**Hand rehabilitation exoskeleton glove, right hand**

**Who and why**
- Therapists and single patients who retrain a weak hand after a stroke or nerve injury.
- Worn on the back of the hand, the glove measures how each digit bends and stimulates the wearer's own muscles. It has no motors.
- Each glove is built to order, about 50 a year, and must be repairable piece by piece.

**Fit and movement**
- Wrist girths of 160 to 190 mm; at least 30 mm of adjustment round the palm.
- Free bending to 65° at the knuckles and 75° at the fingers' middle joints; 45° and 60° at the thumb's two joints.
- Wrist free for 30° up and 50° down.
- No more than 0.05 N m of resistance at any finger joint.
- Fingertips bare, so that the wearer can feel objects.

**Size and mass**
- Under 150 g as worn, without the electrode lead.
- No higher than 30 mm above the back of the hand, 18 mm above the wrist and 15 mm above the fingers.

**Function**
- A bend signal from each digit.
- Six muscle sites: 0 to 25 mA, up to 120 V, 0.3 ms pulses, 35 a second.
- Three hours on a charge, with five sites working by turns at 15 mA.
- One movement of the other hand stops everything. No stimulation during charging.

**Interfaces**
- USB-C charging.
- Stock gel pads on a detachable lead 3.5 mm thick.

**Environment and safety**
- Indoor use on sweaty skin; fastenings take a 10 N tug.
- Patient circuit isolated for 4 kV with 8 mm of creepage; IEC 60601 tests before use on patients.

**Cost**
- Under €400 a glove for materials, bought parts and outside work.
- Under €1,000 of tooling for the whole product.

**Maker**
- A small workshop with milling, turning, printing, laser cutting, bending and an electronics bench. Moulders, sheet metal firms, casters and circuit board suppliers are within reach.

# The design

**What a weak hand can carry**

1. **The joints set the geometry.** A finger's joint lies about 9 mm below the skin on its back. Anything worn above it must lengthen as the finger bends. I size for 95° at the middle joint, beyond the 75° asked, because a recovering finger may get there and only the wearer's joint stops it. The resistance limit of 0.05 N m then governs the elastic pieces that cross a finger joint.

2. **Elastic links, not pins.** Stiff links pinned 11 mm above the joint would have to slide by 17 mm in all at 75° (2 × 11 × tan 37.5°). Slide and overlap would take up much of a phalanx, at every joint. I use open hexagons of 2 mm silicone, which bend and open together. At 95° a finger link must lengthen by 18 mm (11 × 1.66). Its cell is 25 mm wide with 1.2 mm walls. Along the walls' middle it is 7 mm long at rest and 26.5 mm when straight, so it can open by about 19 mm. The knuckle has more length to use, so two narrower cells share 17 mm there.

3. **Three blocks a digit.** Two blocks sit on the first phalanx and the third beyond the next joint. Each is 25 × 6 × 9 mm. The width comes from a 16 mm window for the sensor and two rubber cords, with an M2 screw on either side. Link heads drop into a pocket, and a separate bed shuts them in. All fifteen blocks are alike, and so are the beds.

**One signal from each digit**

4. **A stretch strip, not motion sensors.** Two motion sensors a digit would mean ten small boards and, with a four-wire bus to each digit, twenty leads over the knuckles. A resistive strip needs two leads, ten in all. It is fixed at the outer blocks and slides under the middle cap. At 95° it stretches by up to 29 mm on 22 mm of free length, or 130%; the thumb's shorter strip reaches about 140% at 70°. Both are rated for 200%.

5. **The strip's pull goes into plastic.** At 30 kPa the strip pulls about 0.7 N (0.03 MPa × 18 mm² × 1.3). A tenon on each outer cap passes through strip and contact foil into the bed. The foil is bonded on, so contact doesn't depend on clamping a soft strip.

6. **Fingers swing on buttons.** Each finger's chain turns on a stud in the housing's base, so spreading the fingers needs little bending of the link. The thumb hangs from a two-cell tether.

**Stimulation in a low housing**

7. **The transformer needs height.** A 1:10 pulse transformer gives 120 V from 12 V. A pulse needs 36 mV s (120 V × 0.3 ms), and the chosen part is rated for 40. It is 13.5 mm high and tops out 18.1 mm above the cover's rim, under a roof at 20.2 mm. With the base and skin pad the housing stands 27 mm high.

8. **The isolation gap shapes the board.** An 8 mm band without copper separates the patient's circuit, and the transformer's pin rows straddle it, 12.7 mm apart. The supply harness has to cross above that circuit, so it runs in a tray with a closed 1.2 mm floor and walls up to the roof. The muscles that bend the fingers lie in the forearm, so the pads get a plug-in lead. Its socket is clamped to the cover by a nut, which keeps tugs off the solder joints.

9. **Cell and charger go to the wrist.** On top of the housing's contents they would need 9.5 mm, of which about 2 mm is free under the roof, and bring it to about 34 mm, over the 30 mm limit. A pod on the wrist band holds them. The 3.7 V, 0.12 Ah cell stores 0.44 Wh, which is 4 hours at 0.11 W; I claim three, to cover losses and ageing. A charger plugged into the pod cuts the glove's feed.

**Wires that follow the hand**

10. **The harness has a rolling loop.** It runs up to 34 mm above the wrist's axis, so 50° down takes at most 30 mm. The loop pays out 32 mm before a cable tie stops it at the wall.

11. **Finger leads are their own springs.** The far lead needs about 34 mm for the brief's fist (14 mm × 2.44 rad). Each lead ends in a coil hooked on a peg in its own lane, where the far coil has 35 mm to the lip. The thumb's leads hang in slack curves behind a clamp.

12. **Straps adjust on studs.** The hand strap has seven holes 6 mm apart, which gives 36 mm. The wrist band's holes, 8 mm apart, fit girths of about 143 to 215 mm.

**Making fifty a year**

- **Silicone sheet, 2 mm, laser cut:** links, loops, tether, strap, wrist band and lead pad. Moulding these ten outlines, even at €300 a tool, would cost €3,000 against a limit of €1,000. Cutting asks for flat shapes with rounded inside corners; the hand bends them when worn.
- **PETG, printed:** housing, pod, blocks, beds, caps, studs, tray, keeper and clamp. Each has a flat face or end to print from.
- **Phosphor bronze, cut, bent and tinned:** contact foils.
- **Foam, laser cut:** skin pad and cell tape.
- **Bought:** strips, rubber bands, cell, transformer, socket, toggle, screws, inserts, ties and skin tape. Both circuit boards are made to order by a board supplier.

**Building and repairing it**

1. Build each digit: links in blocks, then beds, foils, strip, rubber bands, caps and screws.
2. Button the digits to the base.
3. Build the pod, stretch the band into its groove and button the band's link to the base.
4. Lacquer the soldered main board, screw it in, plug in the sensors, then fit the tray and lay in the coils and harness.
5. Fit the inserts and toggle in the cover, plug in the toggle and draw the strap through its slot from inside. Lower the cover and drive four screws from below.
6. Fit the socket's nut and stick on the pad, which leaves the screws free for service. Fresh skin tape goes under the thumb's last block at each wearing.

A torn link costs one piece of sheet and a few screws. A worn strip is bonded to two foils and two beds, with its two leads glued in, so all these must be stocked as one spare.

**Check against the brief**

- Volume: 50 a year, about one a week, with no moulds; the hours of printing and assembly are still to be worked out.
- Wrist girth and palm adjustment: met, about 143 to 215 mm and 36 mm.
- Bending: met by each digit alone; the little finger has the least, 75° and 85°, and the thumb has 50° and 70°.
- Wrist: met, 33° up and at least 50° down, which the harness's loop allows. Just beyond 33° the pod meets the housing.
- Resistance: the worst is a finger's middle joint, about 0.035 N m. The link gives 1.7 N × 11 mm, the strip 0.7 N × 17.5 mm and the lead 0.26 N × 14 mm. The link and lead forces are estimates, and the strip's silicone skin, stiffer than its gel, isn't in the sum; its pull must be added, and the whole is to be tested.
- Bare fingertips: met. The fingers' end loops reach 19 mm beyond the middle joint (14 / 2 + 12), short of the tips' pads. On the thumb a 1 mm elastic cord passes under the crease of the end joint, 1.5 mm ahead of the joint's axis (11 / 2 − 4); led round ahead of the last block, it would cross the pad, 9.5 mm from the axis. Skin tape under that block keeps the strip and the link, which together pull with up to about 1.4 N (0.03 MPa × 18 mm² × 1.4 + 0.6 N), from drawing it back; whether that holds on sweaty skin is to be tested.
- Mass: 135 g by estimate; to be weighed.
- Heights: met, 27 mm on the hand, 15.5 mm at the wrist and 12.3 mm on the fingers.
- Bend signals: taken on the four fingers at the middle joint and on the thumb at its end joint, but each depends on the hold of the digit's last block. On a finger only the end loop's grip resists up to about 2.7 N (1.7 + 0.7 + 0.26); it must be shown to hold, or skin tape added there, before release. Knuckles and fingertip joints aren't measured.
- Stimulation, run time and isolation: designed to the figures; to be tested. The IEC 60601 tests are still to come, and no patient wears the glove before it passes them.
- Stop and charging: met by the toggle in the cell's feed and the cut-off in the pod.
- USB-C and gel pads: met, through the pod's socket and the plug-in lead.
- Sweat: a wall shields the main board, but the open front gives no sealing rating; to be tested. Sweat that passes the wall could bridge the 8 mm gap, so the soldered board is lacquered on both sides, with its plugs and the pads' socket masked, before the 4 kV test.
- 10 N tug: 0.6 MPa across the strap at a hole (10 N / 16 mm²) and 2.1 MPa across the two walls of a link's cell (10 N / 4.8 mm²); the heads of the strap and links and all the buttons are to be tested.
- Cost: not costed. Cut sheet, printed shells and shared blocks serve it. Materials, bought parts and outside work must be priced against €400, and any tooling charges against €1,000, before I release the design.

Weak spots: 25 mm blocks on roots 16.5 to 22 mm apart across the hand keep the fingers fanned, so they can't lie side by side. This stays open: bent knuckles draw the fingers together, so the blocks and the finger links' cells, which are as wide, must be made narrower unless all four fingers prove able to reach 65° at once. The finger link is nearly straight at 95°. A fist tighter than the brief's, or a joint 0.4 mm deeper (14.4 mm × 2.44 rad = 35 mm), draws the far lead's coil to the lip, so its lane must be lengthened. The toggle stands 16 mm out from the side, where a knock could switch it on, so the controller starts every site at 0 mA and waits to be set anew.

One need is missed: the thumb's slack leads can snag, and a snag could wrench a weak thumb. These leads must run in a soft sleeve tied along the tether. Still to be worked out are its path from the housing, which the two leads leave 12 mm apart, its slack for a bent thumb, and ties that let the tether's cells open.

To the buyer: the model below shows the thumb's leads without their sleeve. This must be settled before I release the glove.

design.py (build123d, millimetres) builds the pieces and their assembly, and ends with product, the parts list, where each made piece names the folder of its shop programs. Its other words: bodies: what moves as one, the first standing still; joins: how the copies of a body hold; joints: a tree, each at 0 in the pose drawn; cables: drawn only; order: each copy with the way it comes from, and how far; show: about six seconds of the product at work; stands: false if it is held, hung or bolted down; mounted: what a wall, door or bench holds; slings: cloth or cord fast to two bodies; bends: pressed aside as the other moves; in_place: wound, tied or threaded where it sits; yearly: how many are made in a year; spec: the ratings, loads, sizes and flows of such a product. Part 1 of 2:

FILE: design.py
"""Hand rehabilitation glove for a right hand: five stretch-sensing digit modules, a housing with controller and
isolated muscle stimulator, and a wrist pod with the cell. It has no motors: the wearer's muscles move every axis,
by will or through gel pads on the forearm and the ball of the thumb, whose lead plugs into the housing.
+y points to the fingertips, +x to the little finger."""
import math

from build123d import *


ON = (Align.CENTER, Align.CENTER, Align.MIN)
UNDER = (Align.CENTER, Align.CENTER, Align.MAX)
FIT = 0.2  # play between printed pieces
LIFT = 57.9  # the housing's rim above the lowest point

# Screws
M2, M2_PITCH, M2_CLEAR, M2_PILOT = 2, 0.4, 2.4, 1.7  # ISO 273 holes
CAP_SCREW_L, CAP_SCREW_HEAD, CAP_SCREW_HEAD_H, CAP_SCREW_SLOT = 8, 3.5, 1.3, 0.6  # JIS B 1101 head
BOARD_SCREW_L, PILOT_ROOM = 6, 0.7
PAN_SCREW_L, PAN_SCREW_HEAD, PAN_SCREW_HEAD_H = 5, 4, 1.6  # ISO 7045
INSERT_D, INSERT_L, INSERT_HOLE = 3, 4, 2.9  # heat-set: the hole prints 0.2 small and the knurl melts into it

# Guide block, the strip's bed in it, and cap
BLOCK_W, BLOCK_T, BLOCK_H, CAP_T, SCREW_PITCH = 25, 6, 9, 2, 20
WINDOW_W, BED_T, CLAMP_GAP, BLOCK_CHAMFER, CAP_R = 16, 1.8, 1.2, 0.4, 1
MULLION_W, BED_FOOT, BED_KEY, LEAD_GROOVE, LEAD_GROOVE_X = 3, (10, 1), (0.8, 2), (0.8, 0.6), 3
MOUTH_R, CAP_RELIEF = 0.8, 0.6  # the outer caps squeeze the strip by a fifth between rounded edges, the middle one lets it slide
TENON, TENON_L, TENON_LEAD_IN = (3.6, 1.6), 2.7, 0.4  # of an outer cap: it passes through strip and foil into the bed
FINGER_PITCH, THUMB_PITCH = 14, 11

# Loops, tether, strap, band and strips are flat as cut, and take the curves drawn here only when they are worn
SHEET = 2
NECK_W, HEAD_W, HEAD_L, LINK_Z, NOTCH_R = 3, 8, 2, 1, 0.4  # a link's head in its block
STUD_D, STUD_HEAD, STUD_TIP, STUD_HEAD_H, STUD_FLANGE, STUD_FLANGE_T, EYE_D = 3, 4.4, 2.4, 1.2, 7, 0.8, 7
CELL_WALL = 1.2
KNUCKLE_L, KNUCKLE_CELLS = 31, (11, 22)
# Width, length and side of a cell. At full bend the knuckle's two open 17 with 0.8 N, the finger's 18 with 1.7 N, the thumb's 15 with 0.6 N.
KNUCKLE_CELL, FINGER_CELL, THUMB_CELL = (17, 11, 5), (25, 8.4, 3.2), (22, 5, 4.4)
THUMB_ROOT_L = 11.5
LOOP_WALL, LOOP_BAR, LOOP_TOP_W, LOOP_BEND_Y, LOOP_TAPER, LOOP_R = 2, 5, 13, 8, 7, 2
LOOP, LITTLE_LOOP = (24, 14), (21, 12.5)  # width and drop: snug on phalanges 13 and 11.5 deep
TETHER_TAB, TETHER_NECK, TETHER_R, TETHER_BEND = 7, 3, 2, 60
HEX_R, HEX_WALL, HEX_START, HEX_WAY, TETHER_L = 6.8, 2, 1.5, 30, 33.7

# Sensor
STRIP_W, STRIP_T, STRIP_TAIL, STRIP_DROOP, STRIP_R, STRIP_OVER = 12, 1.5, 6, 20, 1.5, 3.6
FOIL_W, FOIL_T, FOIL_IN, FOIL_TAIL = 8, 0.3, 2.2, 5.5
FOIL_SLOT = [size + FIT for size in TENON]
RUBBER_D, RUBBER_X = 1.5, 7
DIGIT_R = {"index": 9, "middle": 9, "ring": 9, "little": 7.5, "thumb": 10}  # from a block's sole down to the digit's joints
TIP_BAND_D, TIP_BAND_Z, THUMB_TIP_R = 1, 6, 9
SKIN_TAPE = (24, 5, 0.2)  # under the thumb's last block, against the pull of strip and link
FLOOR_Z, BED_Z = LINK_Z + SHEET, BLOCK_H - CLAMP_GAP

# Housing: the rim's corners from the index knuckle round, each with its radius
RIM = [(-43, 1, 0), (-42, -25, 25), (-35.8, -40.5, 0), (-31.5, -75.5, 9), (-13, -75.3, 4), (-8, -78, 0),
       (24.5, -78, 0), (29.5, -66, 30), (50, -41, 36), (48.5, 7, 0)]
COVER_H, COVER_DRAFT, COVER_R, WALL = 22, 5, 6, 1.8
ARCH, ARCH_R = [(-40.5, 0), (-38, 3.5), (3, 7.5), (45.5, 4), (46.5, 0)], 0.8  # the front wall clears the knuckles; the leads slide on its rounded edge
MIDDLE_X, LUG_X, LUG_W, LUG_Y, LUG_L, LUG_H, LUG_R = 3, 51.5, 7, -12, 27, 7.5, 1.5
WIRE_D, WIRE_PITCH, WIRE_SLOT, WIRE_X, WIRE_Z, WIRE_FLARE = 1.5, 1.55, (7, 2.2), 7.5, 11, 20
HARNESS_TRAVEL, TIE_Z = 32, 11.9  # paid out of the housing when the wrist bends, until its tie stops it
TONGUE_BACK, LINK_NOTCH_W = (13.6, 1.2, 12), 7  # the harness's slot is open to the rim, and a tongue of the base closes it
EYE_WAY_H = 5.5  # under the tongue's back, where the wrist link's eye is lifted over its stud
TIE_BORE, TIE_W, TIE_T, TIE_HEAD = (6.2, 1.6), 2, 0.8, (3, 2.4)  # round the harness
BASE_Z, BASE_T, BASE_FRONT, LIP_T, LIP_TOP, SEAT_D = -3, 2, -3, 1.2, 2, 10.5
BASE_TOP = BASE_Z + BASE_T
SPLASH_X, SPLASH_Y, SPLASH_TOP = (-30, 44), -18, 6  # a wall keeps sweat from the knuckles off the board, and carries the tray
PLUG_GAP_X, PLUG_GAP_Z = (-21.5, 6), 4.2  # the fingers' plugs pass over it here
BOSSES, BOSS_D, BOSS_Z, SCREW_SEAT_Z = [(-34, -20), (41, -26), (-25.3, -68.5), (31, -54)], 6.4, 0.5, -1
BOSS_RIBS = (180, 0, 230, -40)  # from each column to the wall
BOARD_AT, BOARD_HOLE, BOARD_T, POST_D = (-1, -42, 3), 2.5, 1.6, 5
BOARD_EDGE = [(-27, 22, 3), (-27, -22.6, 1), (-20.3, -22.6, 3), (-20.3, -30.4, 2), (23.5, -31.6, 1), (28.3, -20.1, 3), (28.3, -6, 1), (36, -6, 2),
              (36, 9, 2), (38, 11, 2), (38, 22, 1)]
BOARD_HOLES = [(-23, 18), (10.5, 18), (-16, -26.6), (-4, -27.4)]
BOARD_REST = (33.8, 13.2)  # a post takes the push on the switch's plug
SENSOR_PLUGS = {"index": (-16.5, 18.4), "middle": (-10, 18.4), "ring": (-3.5, 18.4), "little": (3, 18.4), "thumb": (-23.4, 5)}  # on the board
SWITCH_PLUG, HARNESS_PLUG, PLUG_PITCH, PLUG_H = (33.8, 18), (-3, -0.3), 2, 8  # JST PH
BARRIER_Y, BARRIER_W = -11.1, 8  # no copper here: the patient's circuit lies behind it
# EI 14 transformer, potted in a plastic case, so that no core or winding lies bare between its rows of pins
TRANSFORMER_AT, TRANSFORMER_CASE, TRANSFORMER_PINS, TRANSFORMER_FOOT = (-5, -12.45), (12.5, 16, 13.5), (5, 12.7), (1.5, 1.5, 0.5)
# Push-pull socket of size 0 for the pads' lead. Its nut clamps it to a flat of the wall that faces the little finger's side of the wrist
SOCKET_ALONG, SOCKET_FLAT, SOCKET_FLAT_W, SOCKET_WALL, SOCKET_BLOCK = 7.5, 1.3, 12, 2, (8, 10, 10)
SOCKET_D, SOCKET_THREAD, SOCKET_NOSE, SOCKET_BORE, SOCKET_KEY, SOCKET_NUT, SOCKET_NUT_SLOT = 9, 0.6, 3.7, (7, 4.5), (1, 0.5), (11.5, 1.5), (1.2, 0.6)
SOCKET_CONTACT, SOCKET_CIRCLE, SOCKET_PITCH, SOCKET_ROWS = (0.8, 4), 3.6, 2.54, ((-6.3, 4), (-3.8, 3))
LEAD_D, HOOKUP_D = 0.5, 0.8
CLAMP_AT, CLAMP_D, CLAMP_T, CLAMP_SPIGOT = (-32.4, -28, 5.8), 8, 1.6, (4, 1.7)  # grips the thumb's leads
FENCE_AT = (-28.5, -50)  # a rib of the cover keeps them ahead of the patient's circuit
PAD_T, PAD_INSET, PAD_NOTCH, PAD_CORNER, PAD_ACCESS = 2, 5, 18, 2, 9
THUMB_LEADS_Y = (-35, -47)
STRAP_W, STRAP_R, STRAP_FLAT, STRAP_Y, STRAP_Z, STRAP_LEAN = 11, 21, 57, -8.5, -13.5, 35
STRAP_END, STRAP_HEAD, STRAP_WINDOW = 8, (15, 4), (-43, 1.8, 6.3)  # its head lies in the index finger's lug
# On the little finger's side it turns over a bar, and its tail is buttoned to a stud: 129 to 165 from lug to lug
BAR_R, BAR_Z, BAR_L, BAR_FOOT_Z, BAR_STUD_Z = 2, 2, 16, -4.5, -1.5
STRAP_STEP, STRAP_TIGHTER, STRAP_LOOSER, STRAP_TAIL, STRAP_TAPER, STRAP_TIP = 6, 4, 2, 26, 10, 5

# Cable tray over the main board: a walled duct and a bay for the harness, and a lane for each finger's lead
TRAY_Z, TRAY_FRONT, TRAY_LIP, TRAY_SCREW = 9, -2, -7, (0, -6.5)
DUCT_W, DUCT_WALL, DUCT_FLOOR, BAY_X, SADDLE_Y, SADDLE_T, SADDLE_TOP = 8.2, 0.9, 1.2, -8.8, -37.2, 1.6, 17.2
LANE_W, LANE_WALL, LANE_FLOOR, LANE_H, TAIL_GROOVE, TAIL_DROP_Y = 3.9, 0.6, 1.6, 4.2, (0.8, 0.6), -14
PEG_D, PEG_HEAD, PEG_HEAD_H = 2.2, 2.8, 0.6
# A lead is 7 x 0.08 beryllium copper in black FEP. Its inner end is wound into a spring, whose eye is hooked on its lane's peg.
# Peg, turns and fitted length: the far lead's coil is 10 long when free, and pays out 40 for a fist; the near lead's is 5, and pays out 20.
# Both draw their lead back with 0.03 N at rest and 0.26 N in a fist. Their 188 and 94 of wire are the reserve against a snag
COIL_D, COILS = 3, {"far": (-59, 20, 15), "near": (-40, 10, 8)}
HARNESS_BEND, LOOP_Y, LOOP_Z = 4.5, -21, 18.1  # the harness's loop rolls 9 forward in the bay as the wrist lifts, and 15 back as it bends

# Toggle switch, M6 x 0.75 bush
SWITCH_Y, SWITCH_Z, SWITCH_HOLE = -11, 12.5, 6.4
SWITCH_WALL, SWITCH_SEAT, SWITCH_KEY = 3.2, (20, 11.4), 1.5  # a pad takes knocks, and its ribs keep the case from turning
SWITCH_D, SWITCH_BUSH, SWITCH_CASE, SWITCH_LEVER, SWITCH_TIP, SWITCH_TILT = 6, 9, (13.2, 7.9, 9.7), 10.5, 3, 12.5
SWITCH_PIVOT, SWITCH_TAGS, SWITCH_TAG, SWITCH_NUT, SWITCH_NUT_H = 6.9, (-4.7, 0), (0.8, 2, 4.2), 8, 2
SWITCH_WASHER, SWITCH_WASHER_T = 9.5, 0.5

# Wrist
WRIST_CELLS, POD_Y = (12, 22.5), 43.5
BAND_W, BAND_FLAT, BAND_R, BAND_FLARE_X, BAND_FRONT, BAND_REAR = 20, 32, 24, 28, 18.5, 16
WRIST_CELL = (BAND_FLAT, 11, 5.5)
BAND_LAP, BAND_HOLE_PITCH, BAND_FLAT_HOLES, BAND_ARC_HOLES = 12, 8, 3, 7  # closure
BAND_FAR_R = BAND_R - (SHEET + FIT) / 2
POD_W, POD_L, POD_H, POD_CORNER, POD_R, POD_WALL, POD_INNER_R = 28, 30, 12.5, 5, 4, 1.2, 2.2
POD_FOOT, POD_FOOT_H, POD_FOOT_GAP = 0.6, 1.8, 13  # a bead round the pod's foot; it leaves room for the charger's plug
POD_BASE_T, POD_CATCH_Z, POD_CATCH_L, POD_BARB, POD_LEAD_IN, POD_PRY = 1.8, 0.6, 14, 0.7, 0.3, (2, 4)
POD_SOLE, POD_CORE = (27, 29, 1), (21, 23, 3)  # the band lies round the core, on a smooth sole
POD_RIBS, POD_RIB, LEG_POCKET, SOLDER_POCKET = (20, 26), (1.6, 2.4), (1.6, 5.4, 1.3), (12, 3, 1.6)
CHARGER_SIZE, CHARGER_T, CHARGER_PAD_PITCH, CHARGER_PAD_Y = (25, 27.2), 0.8, 3, 8.4
USB_OPENING, USB_Z = (9.5, 3.8), 4.2  # USB-C receptacle
POD_WIRE_X, POD_WIRE_Z, POD_WIRE_DIP = -5, 6.6, 20  # the harness dips into the pod, in line with the housing's slot when the wrist is lifted
KEEPER_HOLE, KEEPER_BORE, KEEPER_MOUTH, KEEPER_WALL, KEEPER_L = 2, 3.4, 3.2, 1, 4  # clips the pads' lead of 3.5 to a spare hole of the band
USB_Y, USB_LEGS, CELL_PLUG = -11.4, 8.6, (5.2, -2.3)  # on the charger board
CELL_SIZE, CELL_Y, TAPE_SIZE = (22, 20, 4), -1.3, (16, 14, 0.5)


def frame(at, yaw=0, pitch=0, roll=0):
    return Pos(*at) * Rot(0, 0, yaw) * Rot(pitch, 0, 0) * Rot(0, roll, 0)


def past_bend(start, radius, angle):
    """A sheet's underside beyond a downward bend that begins at y = start."""
    return Pos(0, start, -radius) * Rot(-angle, 0, 0) * Pos(0, 0, radius)


# Where each chain of links is buttoned to the base, and how it leaves
FINGER_SEATS = {"index": ((-33, -6.8, -0.9), 28.5, -6.5, -6.5), "middle": ((-11, -1.6, 2), 10.5, 10, 7),
                "ring": ((10.5, -3.4, 2), -1.5, 9, 5), "little": ((27, -9.5, -0.7), -23.5, 3.5, 3)}  # place, yaw, pitch, roll
FINGER_ROOTS = {name: frame(*seat) for name, seat in FINGER_SEATS.items()}
TETHER_ROOT, THUMB_TURN = frame((-25.4, -38.4, -1.6), 133), -61
WRIST_ROOT = frame((11, -71.8, -1), 2, -9, 11)

HEX_CENTRES = [Vector(0, HEX_START) + Vector(0, k * HEX_R).rotate(Axis.Z, -HEX_WAY) for k in (1, 3)]
TETHER_FLAT = past_bend(TETHER_TAB, TETHER_R, TETHER_BEND)
TETHER_END = TETHER_ROOT * TETHER_FLAT * Pos(HEX_CENTRES[1].X, TETHER_L)
THUMB_ROOT = TETHER_END * frame((0, 0, SHEET), THUMB_TURN)
DIGITS = {name: root * Pos(0, KNUCKLE_L, -LINK_Z) for name, root in FINGER_ROOTS.items()}
DIGITS["thumb"] = THUMB_ROOT * Pos(0, THUMB_ROOT_L, -LINK_Z)
PITCH = {name: THUMB_PITCH if name == "thumb" else FINGER_PITCH for name in DIGITS}
POD = WRIST_ROOT * Pos(0, -POD_Y, SHEET)
POD_WIRE = frame((POD_WIRE_X, (POD_L - POD_WALL) / 2, POD_WIRE_Z), 0, POD_WIRE_DIP)
TIE_SEAT = POD_WIRE * Pos(0, -POD_WALL - FIT)
BAND_STUD = POD * Pos(BAND_HOLE_PITCH, 0, SHEET - 2 * BAND_FAR_R) * Rot(180, 0, 0)  # its flat flange lies on the skin
STRAP = Pos(0, STRAP_Y, STRAP_Z)
STRAP_ROOT = Pos(-STRAP_FLAT / 2, 0) * Rot(0, STRAP_LEAN, 0) * Pos(-STRAP_R - SHEET / 2, 0)
BAR_X = STRAP_FLAT / 2 + STRAP_R + SHEET + BAR_R
SIDE = Vector(RIM[-1][:2]) - Vector(RIM[-2][:2])
SWITCH = (frame((RIM[-1][0] + SIDE.X / SIDE.Y * (SWITCH_Y - RIM[-1][1]), SWITCH_Y), -math.degrees(math.atan2(SIDE.X, SIDE.Y)))
          * Rot(0, -COVER_DRAFT, 0) * Pos(-SWITCH_WALL, 0, SWITCH_Z) * Rot(0, 90, 0) * Rot(0, 0, 90))
BOARD_POSTS = [(BOARD_AT[0] + x, BOARD_AT[1] + y) for x, y in BOARD_HOLES]
SOCKET_TURN = -math.degrees(math.atan2(RIM[7][0] - RIM[6][0], RIM[7][1] - RIM[6][1]))
SOCKET_FOOT = frame((*RIM[6][:2], 0), SOCKET_TURN) * Pos(-SOCKET_FLAT - SOCKET_WALL, SOCKET_ALONG)
SOCKET = SOCKET_FOOT * Pos(0, 0, BOARD_AT[2] + BOARD_T + SOCKET_BLOCK[2] / 2) * Rot(0, 90, 0)
REAR_WALL = Pos(WIRE_X, RIM[6][1]) * Rot(-COVER_DRAFT, 0, 0)
CELL_Z = POD_H - POD_WALL - TAPE_SIZE[2] - CELL_SIZE[2]
CHARGER_PADS = [POD_WIRE_X + (k - 1.5) * CHARGER_PAD_PITCH for k in range(4)]
DUCT_REAR = RIM[6][1] + WALL + FIT + TRAY_Z * math.tan(math.radians(COVER_DRAFT))
LANE_PITCH, DUCT_X = LANE_W + LANE_WALL, (WIRE_X - DUCT_W / 2, WIRE_X + DUCT_W / 2)
TRAY_X = (BAY_X - DUCT_WALL - 4 * LANE_PITCH, DUCT_X[1] + DUCT_WALL + 4 * LANE_PITCH)
LANES = dict(zip([(name, lead) for name in FINGER_SEATS for lead in COILS],
                 [start + LANE_W / 2 + k * LANE_PITCH for start in (TRAY_X[0] + LANE_WALL, DUCT_X[1] + DUCT_WALL) for k in range(4)]))


def rounded(corners):
    """A polygon with a radius of its own at each corner."""
    with BuildSketch() as shape:
        Polygon(*[corner[:2] for corner in corners], align=None)
        for x, y, radius in corners:
            if radius:
                fillet(shape.vertices().sort_by_distance((x, y, 0))[0], radius)
    return shape.sketch


def outline(inset=0):
    """The housing's rim."""
    return offset(rounded(RIM), -inset, kind=Kind.INTERSECTION) if inset else rounded(RIM)


def slab(x, y, z):
    """A box from and to the given x, y and z."""
    return Solid.make_box(x[1] - x[0], y[1] - y[0], z[1] - z[0], Plane((x[0], y[0], z[0])))


def band_hole(k):
    """The middle of a hole in the curve of the band's inner flap, with z toward the wrist."""
    along = (k + 2) * BAND_HOLE_PITCH - BAND_FLAT / 2
    return Pos(BAND_FLAT / 2, 0, -BAND_FAR_R) * Rot(0, -math.degrees(along / (BAND_FAR_R - SHEET / 2)), 0) * Pos(0, 0, SHEET / 2 - BAND_FAR_R)


def chain(start, end, cells, cell, wall=CELL_WALL, eyes=(), heads=()):
    """An elastic link along y: open hexagons point to point, ending in eyes for studs or heads for blocks. No inside corner is sharp."""
    width, length, side = cell
    with BuildSketch() as hexagon:
        Polygon((0, -length / 2), (width / 2, -side / 2), (width / 2, side / 2), (0, length / 2), (-width / 2, side / 2), (-width / 2, -side / 2), align=None)
    with BuildSketch() as opening:
        add(hexagon.sketch)
        offset(amount=-wall, kind=Kind.INTERSECTION)
        fillet(opening.vertices(), NOTCH_R)
    with BuildSketch() as link:
        with Locations((0, (start + end) / 2)):
            Rectangle(NECK_W, abs(end - start))
        for y in eyes:
            with Locations((0, y)):
                Circle(EYE_D / 2)
        for y in heads:
            with Locations((0, y)):
                Rectangle(HEAD_W, HEAD_L - FIT / 2)
        with Locations(*[(0, y) for y in cells]):
            add(hexagon.sketch)
        offset(amount=NOTCH_R)
        offset(amount=-NOTCH_R)
        with Locations(*[(0, y) for y in cells]):
            add(opening.sketch, mode=Mode.SUBTRACT)
        for y in eyes:
            with Locations((0, y)):
                Circle(STUD_D / 2, mode=Mode.SUBTRACT)
    return link.sketch


def stud(grip):
    """A mushroom on z = 0, over which an elastic eye is stretched."""
    flare = (STUD_HEAD - STUD_D) / 2
    with BuildPart() as part:
        with BuildSketch(Plane.XZ):
            Polygon((0, 0), (STUD_D / 2, 0), (STUD_D / 2, grip), (STUD_HEAD / 2, grip + flare / 2), (STUD_HEAD / 2, grip + flare),
                    (STUD_TIP / 2, grip + STUD_HEAD_H), (0, grip + STUD_HEAD_H), align=None)
        revolve(axis=Axis.Z)
    return part.part


def make_housing_cover():
    rim, inner, button = outline(), outline(WALL), stud(SHEET)
    with BuildPart() as room:
        extrude(inner, amount=COVER_H - WALL, taper=COVER_DRAFT)
        fillet(room.faces().sort_by(Axis.Z)[-1].edges(), COVER_R - WALL)
        with Locations(*[(x, y, BOSS_Z) for x, y in BOSSES]):  # columns for the inserts
            Cylinder(BOSS_D / 2, COVER_H, align=ON, mode=Mode.SUBTRACT)
        with Locations(*[frame((x, y, LIP_TOP + 2 * FIT), turn) for (x, y), turn in zip(BOSSES, BOSS_RIBS)]):
            Box(2 * BOSS_D, WALL, COVER_H, align=(Align.MIN, Align.CENTER, Align.MIN), mode=Mode.SUBTRACT)
        with Locations(SWITCH * Pos(0, 0, -SWITCH_KEY)):
            Box(*SWITCH_SEAT, SWITCH_WALL + SWITCH_KEY, align=ON, mode=Mode.SUBTRACT)
        with Locations(SWITCH):
            Box(SWITCH_SEAT[0], SWITCH_CASE[1] + 2 * FIT, SWITCH_KEY, align=UNDER)
        with Locations(SOCKET_FOOT):  # the socket's seat
            Box(2 * SOCKET_WALL, SOCKET_FLAT_W + 2 * WALL, COVER_H, align=(Align.MIN, Align.CENTER, Align.MIN), mode=Mode.SUBTRACT)
        with Locations((*FENCE_AT, LIP_TOP + 2 * FIT)):
            Box(2 * BOSS_D, LIP_T, COVER_H, align=(Align.MAX, Align.CENTER, Align.MIN), mode=Mode.SUBTRACT)
    with BuildPart() as lug:
        Box(LUG_W, LUG_L, LUG_H, align=(Align.MAX, Align.CENTER, Align.MIN))
        outer = lug.faces().sort_by(Axis.X)[-1].edges().sort_by(Axis.Z)[1:]
        fillet(outer + lug.edges().filter_by(Axis.X).group_by(Axis.Z)[-1], LUG_R)
    with BuildPart() as cover:
        extrude(rim, amount=COVER_H, taper=COVER_DRAFT)
        fillet(cover.faces().sort_by(Axis.Z)[-1].edges(), COVER_R)
        with Locations(*[frame((MIDDLE_X, LUG_Y, 0), turn) * Pos(LUG_X, 0) for turn in (0, 180)]):
            add(lug.part)
        add(room.part, mode=Mode.SUBTRACT)
        with BuildSketch(Plane.XZ.offset(3)):
            with BuildLine():
                ThreePointArc(*ARCH[1:4])
                Polyline(*ARCH[3:], *ARCH[:2])
            make_face()
        extrude(amount=-12, mode=Mode.SUBTRACT)
        fillet(cover.faces(Select.LAST).filter_by(GeomType.CYLINDER).sort_by(SortBy.AREA)[-1].edges().sort_by(SortBy.LENGTH)[-2:], ARCH_R)
        # A slot for the hand strap, and a chamber for its head that opens to the inside
        shoulder = STRAP_END - STRAP_HEAD[1]
        with Locations(STRAP * STRAP_ROOT):
            Box(SHEET + 2 * FIT, STRAP_W + 2 * FIT, 2 * shoulder, mode=Mode.SUBTRACT)
            with Locations((0, 0, shoulder)):
                Box(SHEET + 2 * FIT, STRAP_HEAD[0] + 2 * FIT, STRAP_HEAD[1] + FIT, align=ON, mode=Mode.SUBTRACT)
        with Locations((STRAP_WINDOW[0], STRAP_Y, STRAP_WINDOW[1])):
            Box(2 * SHEET, STRAP_HEAD[0] + 2 * FIT, STRAP_WINDOW[2] - STRAP_WINDOW[1], align=(Align.MIN, Align.CENTER, Align.MIN), mode=Mode.SUBTRACT)
        # The buckle: a curved slot turns the tail outward over a bar with a stud
        with BuildSketch(Plane.XZ.offset(-STRAP_Y)):
            with Locations((BAR_X, BAR_Z)):
                Circle(BAR_R + SHEET + FIT)
                Rectangle(2 * (BAR_R + SHEET + FIT), LUG_H, align=(Align.CENTER, Align.MAX))
                Rectangle(2 * BAR_R, LUG_H, align=(Align.CENTER, Align.MIN))
        extrude(amount=STRAP_W / 2 + FIT, both=True, mode=Mode.SUBTRACT)
        with BuildSketch(Plane.XZ.offset(-STRAP_Y)):
            with Locations((BAR_X, BAR_Z)):
                Circle(BAR_R)
                Rectangle(2 * BAR_R, BAR_Z - BAR_FOOT_Z, align=(Align.CENTER, Align.MAX))
            fillet(vertices().group_by(Axis.Y)[0], BAR_R / 2)
        extrude(amount=BAR_L / 2, both=True)
        with Locations(Pos(BAR_X + BAR_R, STRAP_Y, BAR_STUD_Z) * Rot(0, 90, 0)):
            add(button)
        # A flat for the socket's nut, and a slot from the rim for its nose
        with Locations(SOCKET_FOOT * Pos(SOCKET_WALL, 0)):
            Box(2 * SOCKET_WALL, SOCKET_FLAT_W, COVER_H, align=(Align.MIN, Align.CENTER, Align.MIN), mode=Mode.SUBTRACT)
        with BuildSketch(Plane(SOCKET)):
            Circle(SOCKET_D / 2 + FIT)
            Rectangle(COVER_H, SOCKET_D + 2 * FIT, align=(Align.MIN, Align.CENTER))
        extrude(amount=SOCKET_WALL, mode=Mode.SUBTRACT)
        with Locations(SWITCH):
            Cylinder(SWITCH_HOLE / 2, 4 * WALL, mode=Mode.SUBTRACT)
        with BuildSketch(Plane.XZ.offset(-RIM[6][1] - WALL)):  # flared both ways, since the harness slides in it
            with Locations((WIRE_X, WIRE_Z)):
                SlotOverall(*WIRE_SLOT)
        extrude(amount=WALL, both=True, taper=-WIRE_FLARE, mode=Mode.SUBTRACT)
        with Locations((WIRE_X, RIM[6][1])):
            Box(WIRE_SLOT[0], 4 * WALL, WIRE_Z, align=ON, mode=Mode.SUBTRACT)
        with Locations(WRIST_ROOT * Pos(0, -EYE_D, SHEET + 2 * FIT)):
            Box(LINK_NOTCH_W, EYE_D, 2 * SHEET, align=UNDER, mode=Mode.SUBTRACT)
        with Locations(*[(x, y, BOSS_Z) for x, y in BOSSES]):
            Cylinder(INSERT_HOLE / 2, INSERT_L + 1.5, align=ON, mode=Mode.SUBTRACT)
    return cover.part


def make_housing_base():
    edge, inside = outline(WALL + 2 * FIT), outline(WALL + 2 * FIT + LIP_T)
    button = stud(SHEET)
    roots = [*FINGER_ROOTS.values(), TETHER_ROOT, WRIST_ROOT]
    with BuildPart() as base:
        extrude(Pos(0, 0, BASE_Z) * edge, amount=LIP_TOP - BASE_Z)
        extrude(Pos(0, 0, BASE_TOP) * inside, amount=LIP_TOP - BASE_TOP, mode=Mode.SUBTRACT)
        split(bisect_by=Plane.XZ.offset(-BASE_FRONT), keep=Keep.TOP)
        # A seat for each chain, at the slope of the hand, and a gap in the lip where it leaves
        for root in roots:
            with Locations((root.position.X, root.position.Y, BASE_Z)):
                Cylinder(SEAT_D / 2, root.position.Z - BASE_Z + 1.5, align=ON)
        for root in FINGER_ROOTS.values():
            with Locations(root * Pos(0, -SEAT_D / 2 - 0.5)):
                Box(SEAT_D + 2, KNUCKLE_L, BLOCK_H, align=(Align.CENTER, Align.MIN, Align.MIN), mode=Mode.SUBTRACT)
            with Locations(root * Pos(0, 0, -SHEET)):
                Cylinder(STUD_HEAD / 2 + FIT, 2 * SHEET, align=ON, mode=Mode.SUBTRACT)
                Cylinder(STUD_FLANGE / 2 + FIT, BLOCK_H, align=UNDER, mode=Mode.SUBTRACT)
        with Locations(FINGER_ROOTS["index"] * Pos(0, EYE_D / 2 + 1.5)):
            Box(BLOCK_W, KNUCKLE_L, 2 * BLOCK_H, align=(Align.CENTER, Align.MIN, Align.CENTER), mode=Mode.SUBTRACT)
        with Locations(WRIST_ROOT):
            Box(SEAT_D + 1, 2 * EYE_D, BLOCK_H, align=ON, mode=Mode.SUBTRACT)
        with Locations((WRIST_ROOT.position.X, WRIST_ROOT.position.Y + EYE_D / 2, BASE_Z)):  # the sloping seat ends on half the floor
            Box(2 * EYE_D, SEAT_D, BASE_T / 2, align=ON)
        with Locations(TETHER_ROOT):
            Box(SEAT_D + 1, 2 * TETHER_TAB, BLOCK_H, align=ON, mode=Mode.SUBTRACT)
        with Locations(TETHER_ROOT * Pos(0, TETHER_TAB - 1)):
            Box(2.5 * HEX_R, TETHER_TAB * 2, 2 * BLOCK_H, align=(Align.CENTER, Align.MIN, Align.CENTER), mode=Mode.SUBTRACT)
        with Locations((RIM[2][0], THUMB_LEADS_Y[0], BASE_TOP)):
            Box(2 * EYE_D, WIRE_D, BLOCK_H, align=ON, mode=Mode.SUBTRACT)
        with Locations(TETHER_ROOT, WRIST_ROOT):
            add(button)
        with Locations(*[(x, y, BASE_Z) for x, y in BOSSES]):
            Cylinder(BOSS_D / 2 + 0.5, BOSS_Z - BASE_Z, align=ON)
            Cylinder(PAN_SCREW_HEAD / 2 + 0.3, SCREW_SEAT_Z - BASE_Z, align=ON, mode=Mode.SUBTRACT)
            Cylinder(M2_CLEAR / 2, BOSS_Z - BASE_Z, align=ON, mode=Mode.SUBTRACT)
        with Locations(*[(x, y, BOSS_Z) for x, y in BOSSES]):  # the lip gives way to the cover's columns
            Cylinder(SEAT_D / 2, LIP_TOP, align=ON, mode=Mode.SUBTRACT)
        with Locations(*[(x, y, BOARD_AT[2]) for x, y in BOARD_POSTS]):
            Cylinder(POST_D / 2, BOARD_AT[2] - BASE_Z, align=UNDER)
            Hole(M2_PILOT / 2, BOARD_SCREW_L - BOARD_T + PILOT_ROOM)
        with Locations(Pos(*BOARD_AT) * Pos(*BOARD_REST)):
            Cylinder(POST_D / 2, BOARD_AT[2] - BASE_Z, align=UNDER)
        with Locations((*TRAY_SCREW, TRAY_Z)):
            Cylinder(POST_D / 2, TRAY_Z - BASE_Z, align=UNDER)
            Hole(M2_PILOT / 2, BOARD_SCREW_L - DUCT_FLOOR + PILOT_ROOM)
        splash = (SPLASH_Y - WALL / 2, SPLASH_Y + WALL / 2)
        add([slab(SPLASH_X, splash, (BASE_Z, SPLASH_TOP)), slab(TRAY_X, splash, (BASE_Z, TRAY_Z))])
        add(slab(PLUG_GAP_X, splash, (PLUG_GAP_Z, TRAY_Z)), mode=Mode.SUBTRACT)
        with Locations(CLAMP_AT):
            Cylinder(CLAMP_D / 2, CLAMP_AT[2] - BASE_TOP, align=UNDER)
            Hole(M2_PILOT / 2, CAP_SCREW_L - CLAMP_T)
        # The tongue under the harness, with a wider back that bears on the cover's wall and whose fork takes the tray's duct
        with Locations((WIRE_X, RIM[6][1], BASE_Z)):
            Box(WIRE_SLOT[0] - 2 * FIT, 2 * WALL, FIT - BASE_Z, align=(Align.CENTER, Align.MIN, Align.MIN))
        with Locations(REAR_WALL * Pos(0, 0, FIT / 2)):
            Box(WIRE_SLOT[0] - 2 * FIT, WALL + 2 * FIT, WIRE_Z - WIRE_SLOT[1] / 2 - FIT, align=(Align.CENTER, Align.MIN, Align.MIN))
            with Locations((0, WALL + FIT)):
                Box(TONGUE_BACK[0] / 2, *TONGUE_BACK[1:], align=(Align.MAX, Align.MIN, Align.MIN))
            with Locations((0, WALL + FIT, EYE_WAY_H)):
                Box(*TONGUE_BACK[:2], TONGUE_BACK[2] - EYE_WAY_H, align=(Align.CENTER, Align.MIN, Align.MIN))
        # The wrist link's neck slips into a notch of the tongue from the side
        with BuildSketch(Plane(WRIST_ROOT)):
            Circle(EYE_D / 2 + FIT)
            with Locations((-NECK_W / 2 - 2 * FIT, 0)):
                Rectangle(LINK_NOTCH_W, SEAT_D, align=(Align.MIN, Align.MAX))
            Circle(STUD_HEAD / 2 + FIT, mode=Mode.SUBTRACT)
        extrude(amount=SHEET + 2 * FIT, mode=Mode.SUBTRACT)
        with Locations((WIRE_X, DUCT_REAR - FIT, TRAY_Z)):
            Box(DUCT_W + 2 * (DUCT_WALL + FIT), SEAT_D, COVER_H, align=(Align.CENTER, Align.MIN, Align.MIN), mode=Mode.SUBTRACT)
        # The lip gives way to the socket's seat, and a tongue closes the slot under its nose
        with Locations(SOCKET_FOOT * Pos(-FIT, 0, -FIT)):
            Box(2 * SOCKET_WALL, SOCKET_FLAT_W + 2 * (WALL + FIT), COVER_H, align=(Align.MIN, Align.CENTER, Align.MIN), mode=Mode.SUBTRACT)
        with BuildSketch(Plane(SOCKET).offset(FIT)):
            with Locations((SOCKET.position.Z - BASE_Z, 0)):
                Rectangle(SOCKET.position.Z - BASE_Z - SOCKET_D / 4, SOCKET_D, align=(Align.MAX, Align.CENTER))
            Circle(SOCKET_D / 2 + FIT, mode=Mode.SUBTRACT)
        extrude(amount=SOCKET_WALL - 2 * FIT)
    return base.part


def make_cable_tray():
    top, lean, floor = COVER_H - WALL - FIT, math.tan(math.radians(COVER_DRAFT)), TRAY_Z + LANE_FLOOR
    bay = (BAY_X - DUCT_WALL, DUCT_X[1] + DUCT_WALL)
    with BuildPart() as tray:
        # The duct crosses the patient's circuit; its walls and the bay's reach the cover's roof
        with BuildSketch(Plane.YZ.offset(WIRE_X)):
            Polygon((DUCT_REAR, TRAY_Z), (SADDLE_Y, TRAY_Z), (SADDLE_Y, top), (DUCT_REAR + (top - TRAY_Z) * lean, top), align=None)
            fillet(vertices().group_by(Axis.Y)[-1].sort_by(Axis.X)[0], COVER_R - WALL)
        extrude(amount=DUCT_W / 2 + DUCT_WALL, both=True)
        with BuildSketch(Plane.YZ.offset(bay[0])):
            Polygon((SADDLE_Y - SADDLE_T, TRAY_Z), (TRAY_FRONT, TRAY_Z), (TRAY_FRONT, top), (SADDLE_Y - SADDLE_T, top), align=None)
            fillet(vertices().group_by(Axis.Y)[-1].sort_by(Axis.X)[-1], COVER_R - WALL)
        extrude(amount=bay[1] - bay[0])
        add([slab(DUCT_X, (DUCT_REAR, TRAY_FRONT), (TRAY_Z + DUCT_FLOOR, top)), slab((BAY_X, DUCT_X[1]), (SADDLE_Y, TRAY_FRONT), (TRAY_Z + DUCT_FLOOR, top))], mode=Mode.SUBTRACT)
        # The harness comes into the bay from its plug over a rounded saddle
        with BuildSketch(Plane.YZ.offset(BAY_X)):
            with Locations((SADDLE_Y - SADDLE_T / 2, SADDLE_TOP - SADDLE_T / 2)):
                Rectangle(SADDLE_T, COVER_H, align=(Align.CENTER, Align.MIN))
                Circle(SADDLE_T / 2, mode=Mode.SUBTRACT)
        extrude(amount=DUCT_X[0] - DUCT_WALL - BAY_X, mode=Mode.SUBTRACT)
        with Locations((*TRAY_SCREW, TRAY_Z + DUCT_FLOOR)):
            Hole(M2_CLEAR / 2, DUCT_FLOOR)
        for (_, lead), x in LANES.items():
            rear = COILS[lead][0] - LANE_W / 2
            add(slab((x - LANE_W / 2 - LANE_WALL, x + LANE_W / 2 + LANE_WALL), (rear - LANE_WALL, TRAY_FRONT), (TRAY_Z, floor + LANE_H)))
        for (_, lead), x in LANES.items():
            peg, side = COILS[lead][0], x - LANE_W / 2
            with BuildSketch(Plane.YZ.offset(side)):  # the floor ends in a round lip
                with Locations((peg - LANE_W / 2, TRAY_Z)):
                    Rectangle(TRAY_FRONT - peg + LANE_W / 2, LANE_FLOOR + LANE_H, align=(Align.MIN, Align.MIN))
                    Rectangle(TRAY_LIP - LANE_FLOOR - peg + LANE_W / 2, LANE_FLOOR, align=(Align.MIN, Align.MIN), mode=Mode.SUBTRACT)
                with Locations((TRAY_LIP - LANE_FLOOR, TRAY_Z)):
                    Circle(LANE_FLOOR, mode=Mode.SUBTRACT)
            extrude(amount=LANE_W, mode=Mode.SUBTRACT)
            # The lead's tail runs from the peg in a groove under the coil, and drops through a slit toward its plug
            groove = (side, side + TAIL_GROOVE[0])
            add([slab(groove, (peg, TRAY_LIP), (floor - TAIL_GROOVE[1], floor)), slab(groove, (TAIL_DROP_Y, TRAY_LIP), (TRAY_Z, floor))], mode=Mode.SUBTRACT)
            with Locations((x, peg, floor)):
                Cylinder(PEG_D / 2, LANE_H, align=ON)
            with Locations((x, peg, floor + LANE_H - PEG_HEAD_H)):
                Cone(PEG_D / 2, PEG_HEAD / 2, PEG_HEAD - PEG_D, align=UNDER)
                Cylinder(PEG_HEAD / 2, PEG_HEAD_H, align=ON)
    return tray.part


def make_skin_pad():
    edge = outline(PAD_INSET)
    with BuildPart() as pad:
        with BuildSketch():
            add(edge)
            split(bisect_by=Plane.XZ.offset(PAD_INSET / 2 - BASE_FRONT), keep=Keep.TOP)
            with Locations(tuple((TETHER_ROOT * TETHER_FLAT).position)[:2]):
                Circle(PAD_NOTCH / 2, mode=Mode.SUBTRACT)
            with Locations(*[tuple(FINGER_ROOTS[name].position)[:2] for name in ("index", "little")]):
                Circle(SEAT_D / 2 + 1, mode=Mode.SUBTRACT)
            with Locations(*BOSSES):  # leaves the cover's screws free
                Circle(PAD_ACCESS / 2, mode=Mode.SUBTRACT)
            offset(amount=-PAD_CORNER)
            offset(amount=PAD_CORNER)
        extrude(amount=PAD_T)
    return pad.part


def make_hand_strap():
    over, stud_z = BAR_Z - STRAP_Z, BAR_STUD_Z - STRAP_Z
    with BuildPart() as strap:
        with BuildSketch(Plane.XZ):
            with BuildLine():
                palm = Line((-STRAP_FLAT / 2, -STRAP_R), (STRAP_FLAT / 2, -STRAP_R))
                index = JernArc(palm @ 0, -(palm % 0), STRAP_R, -90 - STRAP_LEAN)
                Line(index @ 1, index @ 1 + index % 1 * STRAP_END)
                little = JernArc(palm @ 1, palm % 1, STRAP_R, 90)
                rise = Line(little @ 1, little @ 1 + Vector(0, over))
                turn = JernArc(rise @ 1, rise % 1, BAR_R + SHEET, -180)
                Line(turn @ 1, (BAR_X + BAR_R + SHEET, stud_z - STRAP_TAIL))
                offset(amount=SHEET, side=Side.RIGHT)
            make_face()
        extrude(amount=STRAP_W / 2, both=True)
        with Locations(STRAP_ROOT * Pos(0, 0, STRAP_END)):
            Box(SHEET, *STRAP_HEAD, align=UNDER)
        with BuildSketch(Plane.YZ.offset(BAR_X + BAR_R)):  # the tail is tapered, to thread and to pull
            with Locations((0, stud_z - STRAP_TAIL)):
                Polygon((STRAP_TIP / 2, 0), (STRAP_W / 2, 0), (STRAP_W / 2, STRAP_TAPER), align=None)
            mirror(about=Plane.YZ)
        extrude(amount=SHEET, mode=Mode.SUBTRACT)
        # The buckle's holes; those that lie over the bar fan out
        radius = BAR_R + SHEET / 2
        for k in range(-STRAP_TIGHTER, STRAP_LOOSER + 1):
            past = k * STRAP_STEP + over - stud_z
            turn = min(max(-past / radius, 0), math.pi)
            hole = Pos(BAR_X, 0, over) * Rot(0, -math.degrees(turn), 0) * Pos(0, 0, -past - turn * radius) * Rot(0, 90, 0)
            for z in (BAR_R - 2 * FIT, BAR_R + SHEET + FIT):
                with BuildSketch(Plane(hole).offset(z)):
                    Ellipse(z * math.tan(STUD_D / 2 / radius) if 0 < turn < math.pi else STUD_D / 2, STUD_D / 2)
            loft(mode=Mode.SUBTRACT)
    return strap.part


def make_guide_block():
    with BuildPart() as block:
        with BuildSketch(Plane.XZ):
            Rectangle(BLOCK_W, BLOCK_H, align=(Align.CENTER, Align.MIN))
            with Locations((0, FLOOR_Z)):
                Rectangle(WINDOW_W, BLOCK_H, align=(Align.CENTER, Align.MIN), mode=Mode.SUBTRACT)
        extrude(amount=BLOCK_T / 2, both=True)
        chamfer(block.edges().group_by(Axis.Z)[0], BLOCK_CHAMFER)
        # The heads of two links lie in a pocket with a closed floor, and the strip's bed shuts them in
        with BuildSketch(Plane.XY.offset(LINK_Z)) as pocket:
            Rectangle(HEAD_W + FIT, 2 * HEAD_L)
            Rectangle(NECK_W + FIT, 2 * BLOCK_T)
            with GridLocations(0, 2 * BLOCK_T, 1, 2):
                Rectangle(HEAD_W, BLOCK_T)
            fillet([v for v in pocket.vertices() if abs(v.X) < NECK_W], NOTCH_R)
        extrude(amount=SHEET, mode=Mode.SUBTRACT)
        with Locations((0, 0, FLOOR_Z)), GridLocations(WINDOW_W - BED_KEY[0], 0, 2, 1):
            Box(*BED_KEY, BED_Z - FLOOR_Z, align=ON)
        with Locations((0, 0, BLOCK_H)), GridLocations(SCREW_PITCH, 0, 2, 1):
            Hole(M2_PILOT / 2, CAP_SCREW_L - 0.5)
    return block.part


def make_strip_bed():
    with BuildPart() as bed:
        with BuildSketch(Plane.XZ):
            with Locations((0, FLOOR_Z)):
                Rectangle(*BED_FOOT, align=(Align.CENTER, Align.MIN))
                Rectangle(MULLION_W, BED_Z - FLOOR_Z, align=(Align.CENTER, Align.MIN))
            with Locations((0, BED_Z)):
                Rectangle(WINDOW_W - 2 * FIT, BED_T, align=(Align.CENTER, Align.MAX))
        extrude(amount=BLOCK_T / 2, both=True)
        fillet(bed.edges().filter_by(Axis.X).group_by(Axis.Z)[-1], MOUTH_R)
        with Locations((0, 0, BED_Z)):
            Box(FOIL_W + 2 * FIT, BLOCK_T, FOIL_T, align=UNDER, mode=Mode.SUBTRACT)
            with GridLocations(2 * LEAD_GROOVE_X, 0, 2, 1):  # a lead and its solder spot are bedded here in the foil's glue
                Box(LEAD_GROOVE[0], BLOCK_T, FOIL_T + LEAD_GROOVE[1], align=UNDER, mode=Mode.SUBTRACT)
            with GridLocations(WINDOW_W - BED_KEY[0], 0, 2, 1):
                Box(BED_KEY[0] + 2 * FIT, BED_KEY[1] + FIT, BED_T, align=UNDER, mode=Mode.SUBTRACT)
        with BuildSketch(Plane.XY.offset(BED_Z)):  # the mortise for a cap's tenon
            SlotOverall(*[size + 2 * FIT for size in TENON])
        extrude(amount=-BED_T, mode=Mode.SUBTRACT)
    return bed.part


def plain_cap():
    with BuildPart() as cap:
        Box(BLOCK_W, BLOCK_T, CAP_T, align=ON)
        fillet(cap.edges().filter_by(Axis.X).group_by(Axis.Z)[-1], CAP_R)
        with GridLocations(SCREW_PITCH, 0, 2, 1):
            Hole(M2_CLEAR / 2)
    return cap.part


def make_cap():
    plain = plain_cap()
    with BuildPart() as cap:
        add(plain)
        with BuildSketch(Plane.YZ):
            Rectangle(BLOCK_T, MOUTH_R, align=(Align.CENTER, Align.MIN))
            RectangleRounded(BLOCK_T, CAP_T, MOUTH_R, align=(Align.CENTER, Align.MIN), mode=Mode.SUBTRACT)
        extrude(amount=WINDOW_W / 2, both=True, mode=Mode.SUBTRACT)
        with BuildSketch():
            SlotOverall(*TENON)
        extrude(amount=-TENON_L)
        chamfer(cap.edges().group_by(Axis.Z)[0], TENON_LEAD_IN)
    return cap.part


def make_middle_cap():
    plain = plain_cap()
    with BuildPart() as cap:
        add(plain)
        Box(STRIP_W + 2 * FIT, BLOCK_T, CAP_RELIEF, align=ON, mode=Mode.SUBTRACT)
    return cap.part


HEAD_Y = HEAD_L / 2 + FIT / 4


def make_knuckle_link():
    flat = chain(0, KNUCKLE_L - HEAD_Y, KNUCKLE_CELLS, KNUCKLE_CELL, eyes=[0], heads=[KNUCKLE_L - HEAD_Y])
    with BuildPart() as link:
        extrude(flat, amount=SHEET)
    return link.part


def span_link(pitch, cell):
    flat = chain(HEAD_Y, pitch - HEAD_Y, [pitch / 2], cell, heads=[HEAD_Y, pitch - HEAD_Y])
    with BuildPart() as link:
        extrude(flat, amount=SHEET)
    return link.part


def make_finger_link():
    return span_link(FINGER_PITCH, FINGER_CELL)


def make_thumb_link():
    return span_link(THUMB_PITCH, THUMB_CELL)


def make_thumb_root_link():
    flat = chain(0, THUMB_ROOT_L - HEAD_Y, [THUMB_ROOT_L - THUMB_PITCH / 2], THUMB_CELL, eyes=[0], heads=[THUMB_ROOT_L - HEAD_Y])
    with BuildPart() as link:
        extrude(flat, amount=SHEET)
    return link.part

def loop_halves(width, drop):
    """An end loop's yoke, up to its bend, and the hoop from the bend on."""
    out, inner, leg = width / 2, width / 2 - LOOP_WALL, drop - LOOP_TAPER
    with BuildSketch() as yoke:
        with Locations((0, HEAD_Y)):
            Rectangle(HEAD_W, HEAD_L - FIT / 2)
            Rectangle(NECK_W, LOOP_BAR - HEAD_Y, align=(Align.CENTER, Align.MIN))
        half = [(LOOP_TOP_W / 2, LOOP_BAR - 1), (out, LOOP_BEND_Y - 2), (out, LOOP_BEND_Y), (inner, LOOP_BEND_Y), (inner, LOOP_BEND_Y - 0.5), (LOOP_TOP_W / 2 - 0.5, LOOP_BAR + 1)]
        Polygon(*half, *[(-x, y) for x, y in reversed(half)], align=None)
        fillet([v for v in yoke.vertices() if math.isclose(abs(v.X), NECK_W / 2)], NOTCH_R)
    with BuildSketch() as hoop:
        half = [(inner - LOOP_TAPER + 1, drop - LOOP_WALL), (inner, leg - 1), (inner, 0), (out, 0), (out, leg), (out - LOOP_TAPER, drop)]
        Polygon(*half, *[(-x, y) for x, y in reversed(half)], align=None)
        fillet(hoop.vertices().filter_by_position(Axis.Y, 1, drop), 4)
    return yoke.sketch, hoop.sketch


def end_loop(size):
    yoke, hoop = loop_halves(*size)
    with BuildPart() as loop:
        extrude(yoke, amount=SHEET)
        legs = loop.faces().filter_by(Axis.Y).group_by(Axis.Y)[-1]
        revolve(legs, Axis((0, LOOP_BEND_Y, -LOOP_R), (-1, 0, 0)), 90)
        extrude(past_bend(LOOP_BEND_Y, LOOP_R, 90) * hoop, amount=SHEET)
    return loop.part


def make_end_loop():
    return end_loop(LOOP)


def make_little_end_loop():
    return end_loop(LITTLE_LOOP)


def tether_halves():
    """The tether's tab, up to its bend, and the hexagons and band from the bend on."""
    with BuildSketch() as tab:
        Circle(EYE_D / 2)
        Rectangle(TETHER_NECK, TETHER_TAB, align=(Align.CENTER, Align.MIN))
        Circle(STUD_D / 2, mode=Mode.SUBTRACT)
    far = HEX_CENTRES[1]
    with BuildSketch() as cells:
        Rectangle(TETHER_NECK, HEX_START + TETHER_NECK, align=(Align.CENTER, Align.MIN))
        with Locations(frame((HEX_CENTRES[0] + far) / 2, -HEX_WAY)):
            Rectangle(TETHER_NECK, TETHER_NECK)
        with Locations(far):
            Rectangle(HEX_R, TETHER_L - far.Y, align=(Align.CENTER, Align.MIN))
        with Locations(*HEX_CENTRES):
            RegularPolygon(HEX_R, 6)
            RegularPolygon(HEX_R - HEX_WALL / math.cos(math.radians(30)), 6, mode=Mode.SUBTRACT)
        with Locations((far.X, TETHER_L)):
            Circle(EYE_D / 2)
            Circle(STUD_D / 2, mode=Mode.SUBTRACT)
    return tab.sketch, cells.sketch


def make_thumb_tether():
    tab, cells = tether_halves()
    with BuildPart() as tether:
        extrude(tab, amount=SHEET)
        revolve(tether.faces().sort_by(Axis.Y)[-1], Axis((0, TETHER_TAB, -TETHER_R), (-1, 0, 0)), TETHER_BEND)
        extrude(TETHER_FLAT * cells, amount=SHEET)
    return tether.part


def make_collar_stud():
    button = stud(2 * SHEET + FIT)
    with BuildPart() as part:
        Cylinder(STUD_FLANGE / 2, STUD_FLANGE_T, align=UNDER)
        chamfer(part.edges().group_by(Axis.Z)[0], 0.3)
        add(button)
    return part.part


def make_knuckle_stud():
    plain = make_collar_stud()
    with BuildPart() as part:
        add(plain)
        Cylinder(STUD_HEAD / 2, SHEET + FIT, align=ON)  # turns in the base
    return part.part


def drooping(start, end, radius, tail, thickness):
    """Side view of a strip that lies flat up to its bend, and droops from there."""
    with BuildSketch(Plane.YZ) as side:
        with BuildLine():
            level = Line((start, 0), (end, 0))
            bend = JernArc(level @ 1, level % 1, radius, -STRIP_DROOP)
            Line(bend @ 1, bend @ 1 + bend % 1 * tail)
            offset(amount=thickness, side=Side.LEFT)
        make_face()
    return side.sketch


def sensor_strip(pitch):
    """Conductive gel in a thin skin. Both ends are backed with mesh, so that they neither stretch nor thin, and are punched for the caps' tenons.
    The skin is open underneath there, and the foils are bonded on with silver-filled adhesive"""
    side = drooping(0, pitch + STRIP_OVER, STRIP_R, STRIP_TAIL, STRIP_T)
    with BuildPart() as strip:
        extrude(side, amount=STRIP_W / 2, both=True)
        with BuildSketch():
            with Locations((0, pitch)):
                SlotOverall(*TENON)
        extrude(amount=STRIP_T, mode=Mode.SUBTRACT)
        mirror(about=Plane.XZ)
    return strip.part


def make_finger_sensor_strip():
    return sensor_strip(FINGER_PITCH)


def make_thumb_sensor_strip():
    return sensor_strip(THUMB_PITCH)


def make_contact_foil():
    side = drooping(-FOIL_IN, STRIP_OVER, STRIP_R - FOIL_T, FOIL_TAIL, FOIL_T)
    with BuildPart() as foil:
        extrude(side, amount=FOIL_W / 2, both=True)
        with BuildSketch():  # the cap's tenon takes the strip's pull here
            SlotOverall(*FOIL_SLOT)
        extrude(amount=FOIL_T, mode=Mode.SUBTRACT)
    return foil.part


def round_digit(start, radius, cord):
    """Where a taut cord from start meets the side of a digit, and where it passes under it."""
    centre, mean = Vector(0, start[1], -radius), radius + cord / 2
    away = Vector(start) - centre
    turn = math.atan2(away.Z, away.X) - math.acos(mean / away.length)
    return centre + Vector(math.cos(turn), 0, math.sin(turn)) * mean, centre - Vector(0, 0, mean)


def rubber_band(digit, splay=0):
    """One band runs under the two near caps, on both sides of the strip, and twice round the digit; on the thumb it passes outside the links."""
    top, out, pitch = BED_Z + CLAMP_GAP / 2, BLOCK_T / 2 + RUBBER_D / 2 + FIT / 2, PITCH[digit]
    corners = [(RUBBER_X, pitch / 2, top), (RUBBER_X, -out, top)] + [(splay + RUBBER_D / 2, -out, FLOOR_Z)] * bool(splay)
    side, bottom = round_digit(corners[-1], DIGIT_R[digit], RUBBER_D)
    with BuildPart() as band:
        with BuildLine() as path:
            FilletPolyline(*corners, side, radius=RUBBER_D / 2 + FIT / 2)
            TangentArc(side, bottom, tangent=side - Vector(corners[-1]))
        with BuildSketch(Plane(corners[0], z_dir=(0, -1, 0))):
            Circle(RUBBER_D / 2)
        sweep(path=path.line)
        mirror(about=Plane.YZ)
        mirror(about=Plane.XZ.offset(-pitch / 2))
    return band.part


def make_finger_rubber_band():
    return rubber_band("index")


def make_little_rubber_band():
    return rubber_band("little")


def make_thumb_rubber_band():
    return rubber_band("thumb", THUMB_CELL[0] / 2)


def make_thumb_tip_band():
    """Ties the thumb's far block down: under the cap, across ahead of the block, and once round the thumb behind it, outside the link.
    There it lies in the end joint's crease and leaves the pad bare."""
    top, out = BED_Z + CLAMP_GAP / 2, BLOCK_T / 2 + TIP_BAND_D
    corners = [(0, out, TIP_BAND_Z), (RUBBER_X, out, TIP_BAND_Z), (RUBBER_X, out, top), (RUBBER_X, -out, top), (THUMB_CELL[0] / 2 + TIP_BAND_D + FIT, -out, FLOOR_Z)]
    side, bottom = round_digit(corners[-1], THUMB_TIP_R, TIP_BAND_D)
    with BuildPart() as band:
        with BuildLine() as path:
            FilletPolyline(*corners, side, radius=TIP_BAND_D)
            TangentArc(side, bottom, tangent=side - Vector(corners[-1]))
        with BuildSketch(Plane(corners[0], z_dir=(1, 0, 0))):
            Circle(TIP_BAND_D / 2)
        sweep(path=path.line)
        mirror(about=Plane.YZ)
    return band.part


def make_skin_tape():
    with BuildPart() as tape:
        Box(*SKIN_TAPE, align=UNDER)
    return tape.part


def wrist_link():
    """Two wide cells and an eye, which are cut in one with the band."""
    return chain(POD_Y, POD_Y - WRIST_CELLS[1], [POD_Y - y for y in WRIST_CELLS], WRIST_CELL, SHEET, eyes=[POD_Y])


def make_wrist_band():
    link = wrist_link()
    with BuildSketch(Plane.XZ) as side:
        Rectangle(BAND_FLAT, SHEET, align=(Align.CENTER, Align.MAX))
        for way, radius in ((-1, BAND_R), (1, BAND_FAR_R)):
            with BuildLine():
                x = way * BAND_FLAT / 2
                outer = ThreePointArc((x, 0), (x + way * radius, -radius), (x, -2 * radius))
                inner = ThreePointArc((x, -SHEET), (x + way * (radius - SHEET), -radius), (x, SHEET - 2 * radius))
                Polyline(outer @ 1, (-way * BAND_LAP, -2 * radius), (-way * BAND_LAP, SHEET - 2 * radius), inner @ 1)
                Line(outer @ 0, inner @ 0)
            make_face()
    with BuildPart() as flares:
        with BuildSketch():
            with BuildLine():
                front = TangentArc((BAND_FLARE_X, BAND_W / 2), (BAND_FLAT / 2, BAND_FRONT), tangent=(-1, 0))
                rear = TangentArc((BAND_FLARE_X, -BAND_W / 2), (BAND_FLAT / 2, -BAND_REAR), tangent=(-1, 0))
                Polyline(front @ 1, (0, BAND_FRONT), (0, -BAND_REAR), rear @ 1)
                Line(front @ 0, rear @ 0)
            make_face()
            mirror(about=Plane.YZ)
        extrude(amount=-BAND_R)
        extrude(side.sketch, amount=BAND_FRONT, both=True, mode=Mode.INTERSECT)
    with BuildPart() as band:
        extrude(side.sketch, amount=BAND_W / 2, both=True)
        add(flares.part)
        extrude(link, amount=-SHEET)
        with BuildSketch():  # stretched over the pod's base
            RectangleRounded(*POD_CORE)
        extrude(amount=-SHEET, mode=Mode.SUBTRACT)
        with Locations((BAND_HOLE_PITCH, 0, -2 * BAND_R)):
            Cylinder(STUD_D / 2, SHEET, align=ON, mode=Mode.SUBTRACT)
        with Locations((0, 0, -2 * BAND_FAR_R)), GridLocations(BAND_HOLE_PITCH, 0, BAND_FLAT_HOLES, 1):
            Cylinder(STUD_D / 2, SHEET, align=ON, mode=Mode.SUBTRACT)
        with Locations(*[band_hole(k) for k in range(BAND_ARC_HOLES)]):
            Cylinder(STUD_D / 2, SHEET + FIT, mode=Mode.SUBTRACT)
    return band.part


def make_lead_keeper():
    grip, outer = SHEET + 2 * FIT, KEEPER_BORE + 2 * KEEPER_WALL
    with BuildPart() as keeper:
        Cylinder(STUD_FLANGE / 2, STUD_FLANGE_T, align=UNDER)
        Box(STUD_FLANGE, KEEPER_L, STUD_FLANGE_T, align=UNDER, mode=Mode.INTERSECT)  # flush with the clip's ends, on one of which it is printed
        chamfer(keeper.edges().group_by(Axis.Z)[0], 0.3)
        Cylinder(STUD_D / 2, grip, align=ON)
        with BuildSketch(Plane.XZ):
            with Locations((0, grip + outer / 2)):
                Circle(outer / 2)
                Rectangle(STUD_D, outer / 2, align=(Align.CENTER, Align.MAX))
                Circle(KEEPER_BORE / 2, mode=Mode.SUBTRACT)
                Rectangle(KEEPER_MOUTH, outer, align=(Align.CENTER, Align.MIN), mode=Mode.SUBTRACT)
            fillet(vertices().group_by(Axis.Y)[-1], 2 * FIT)
        extrude(amount=KEEPER_L / 2, both=True)
    return keeper.part
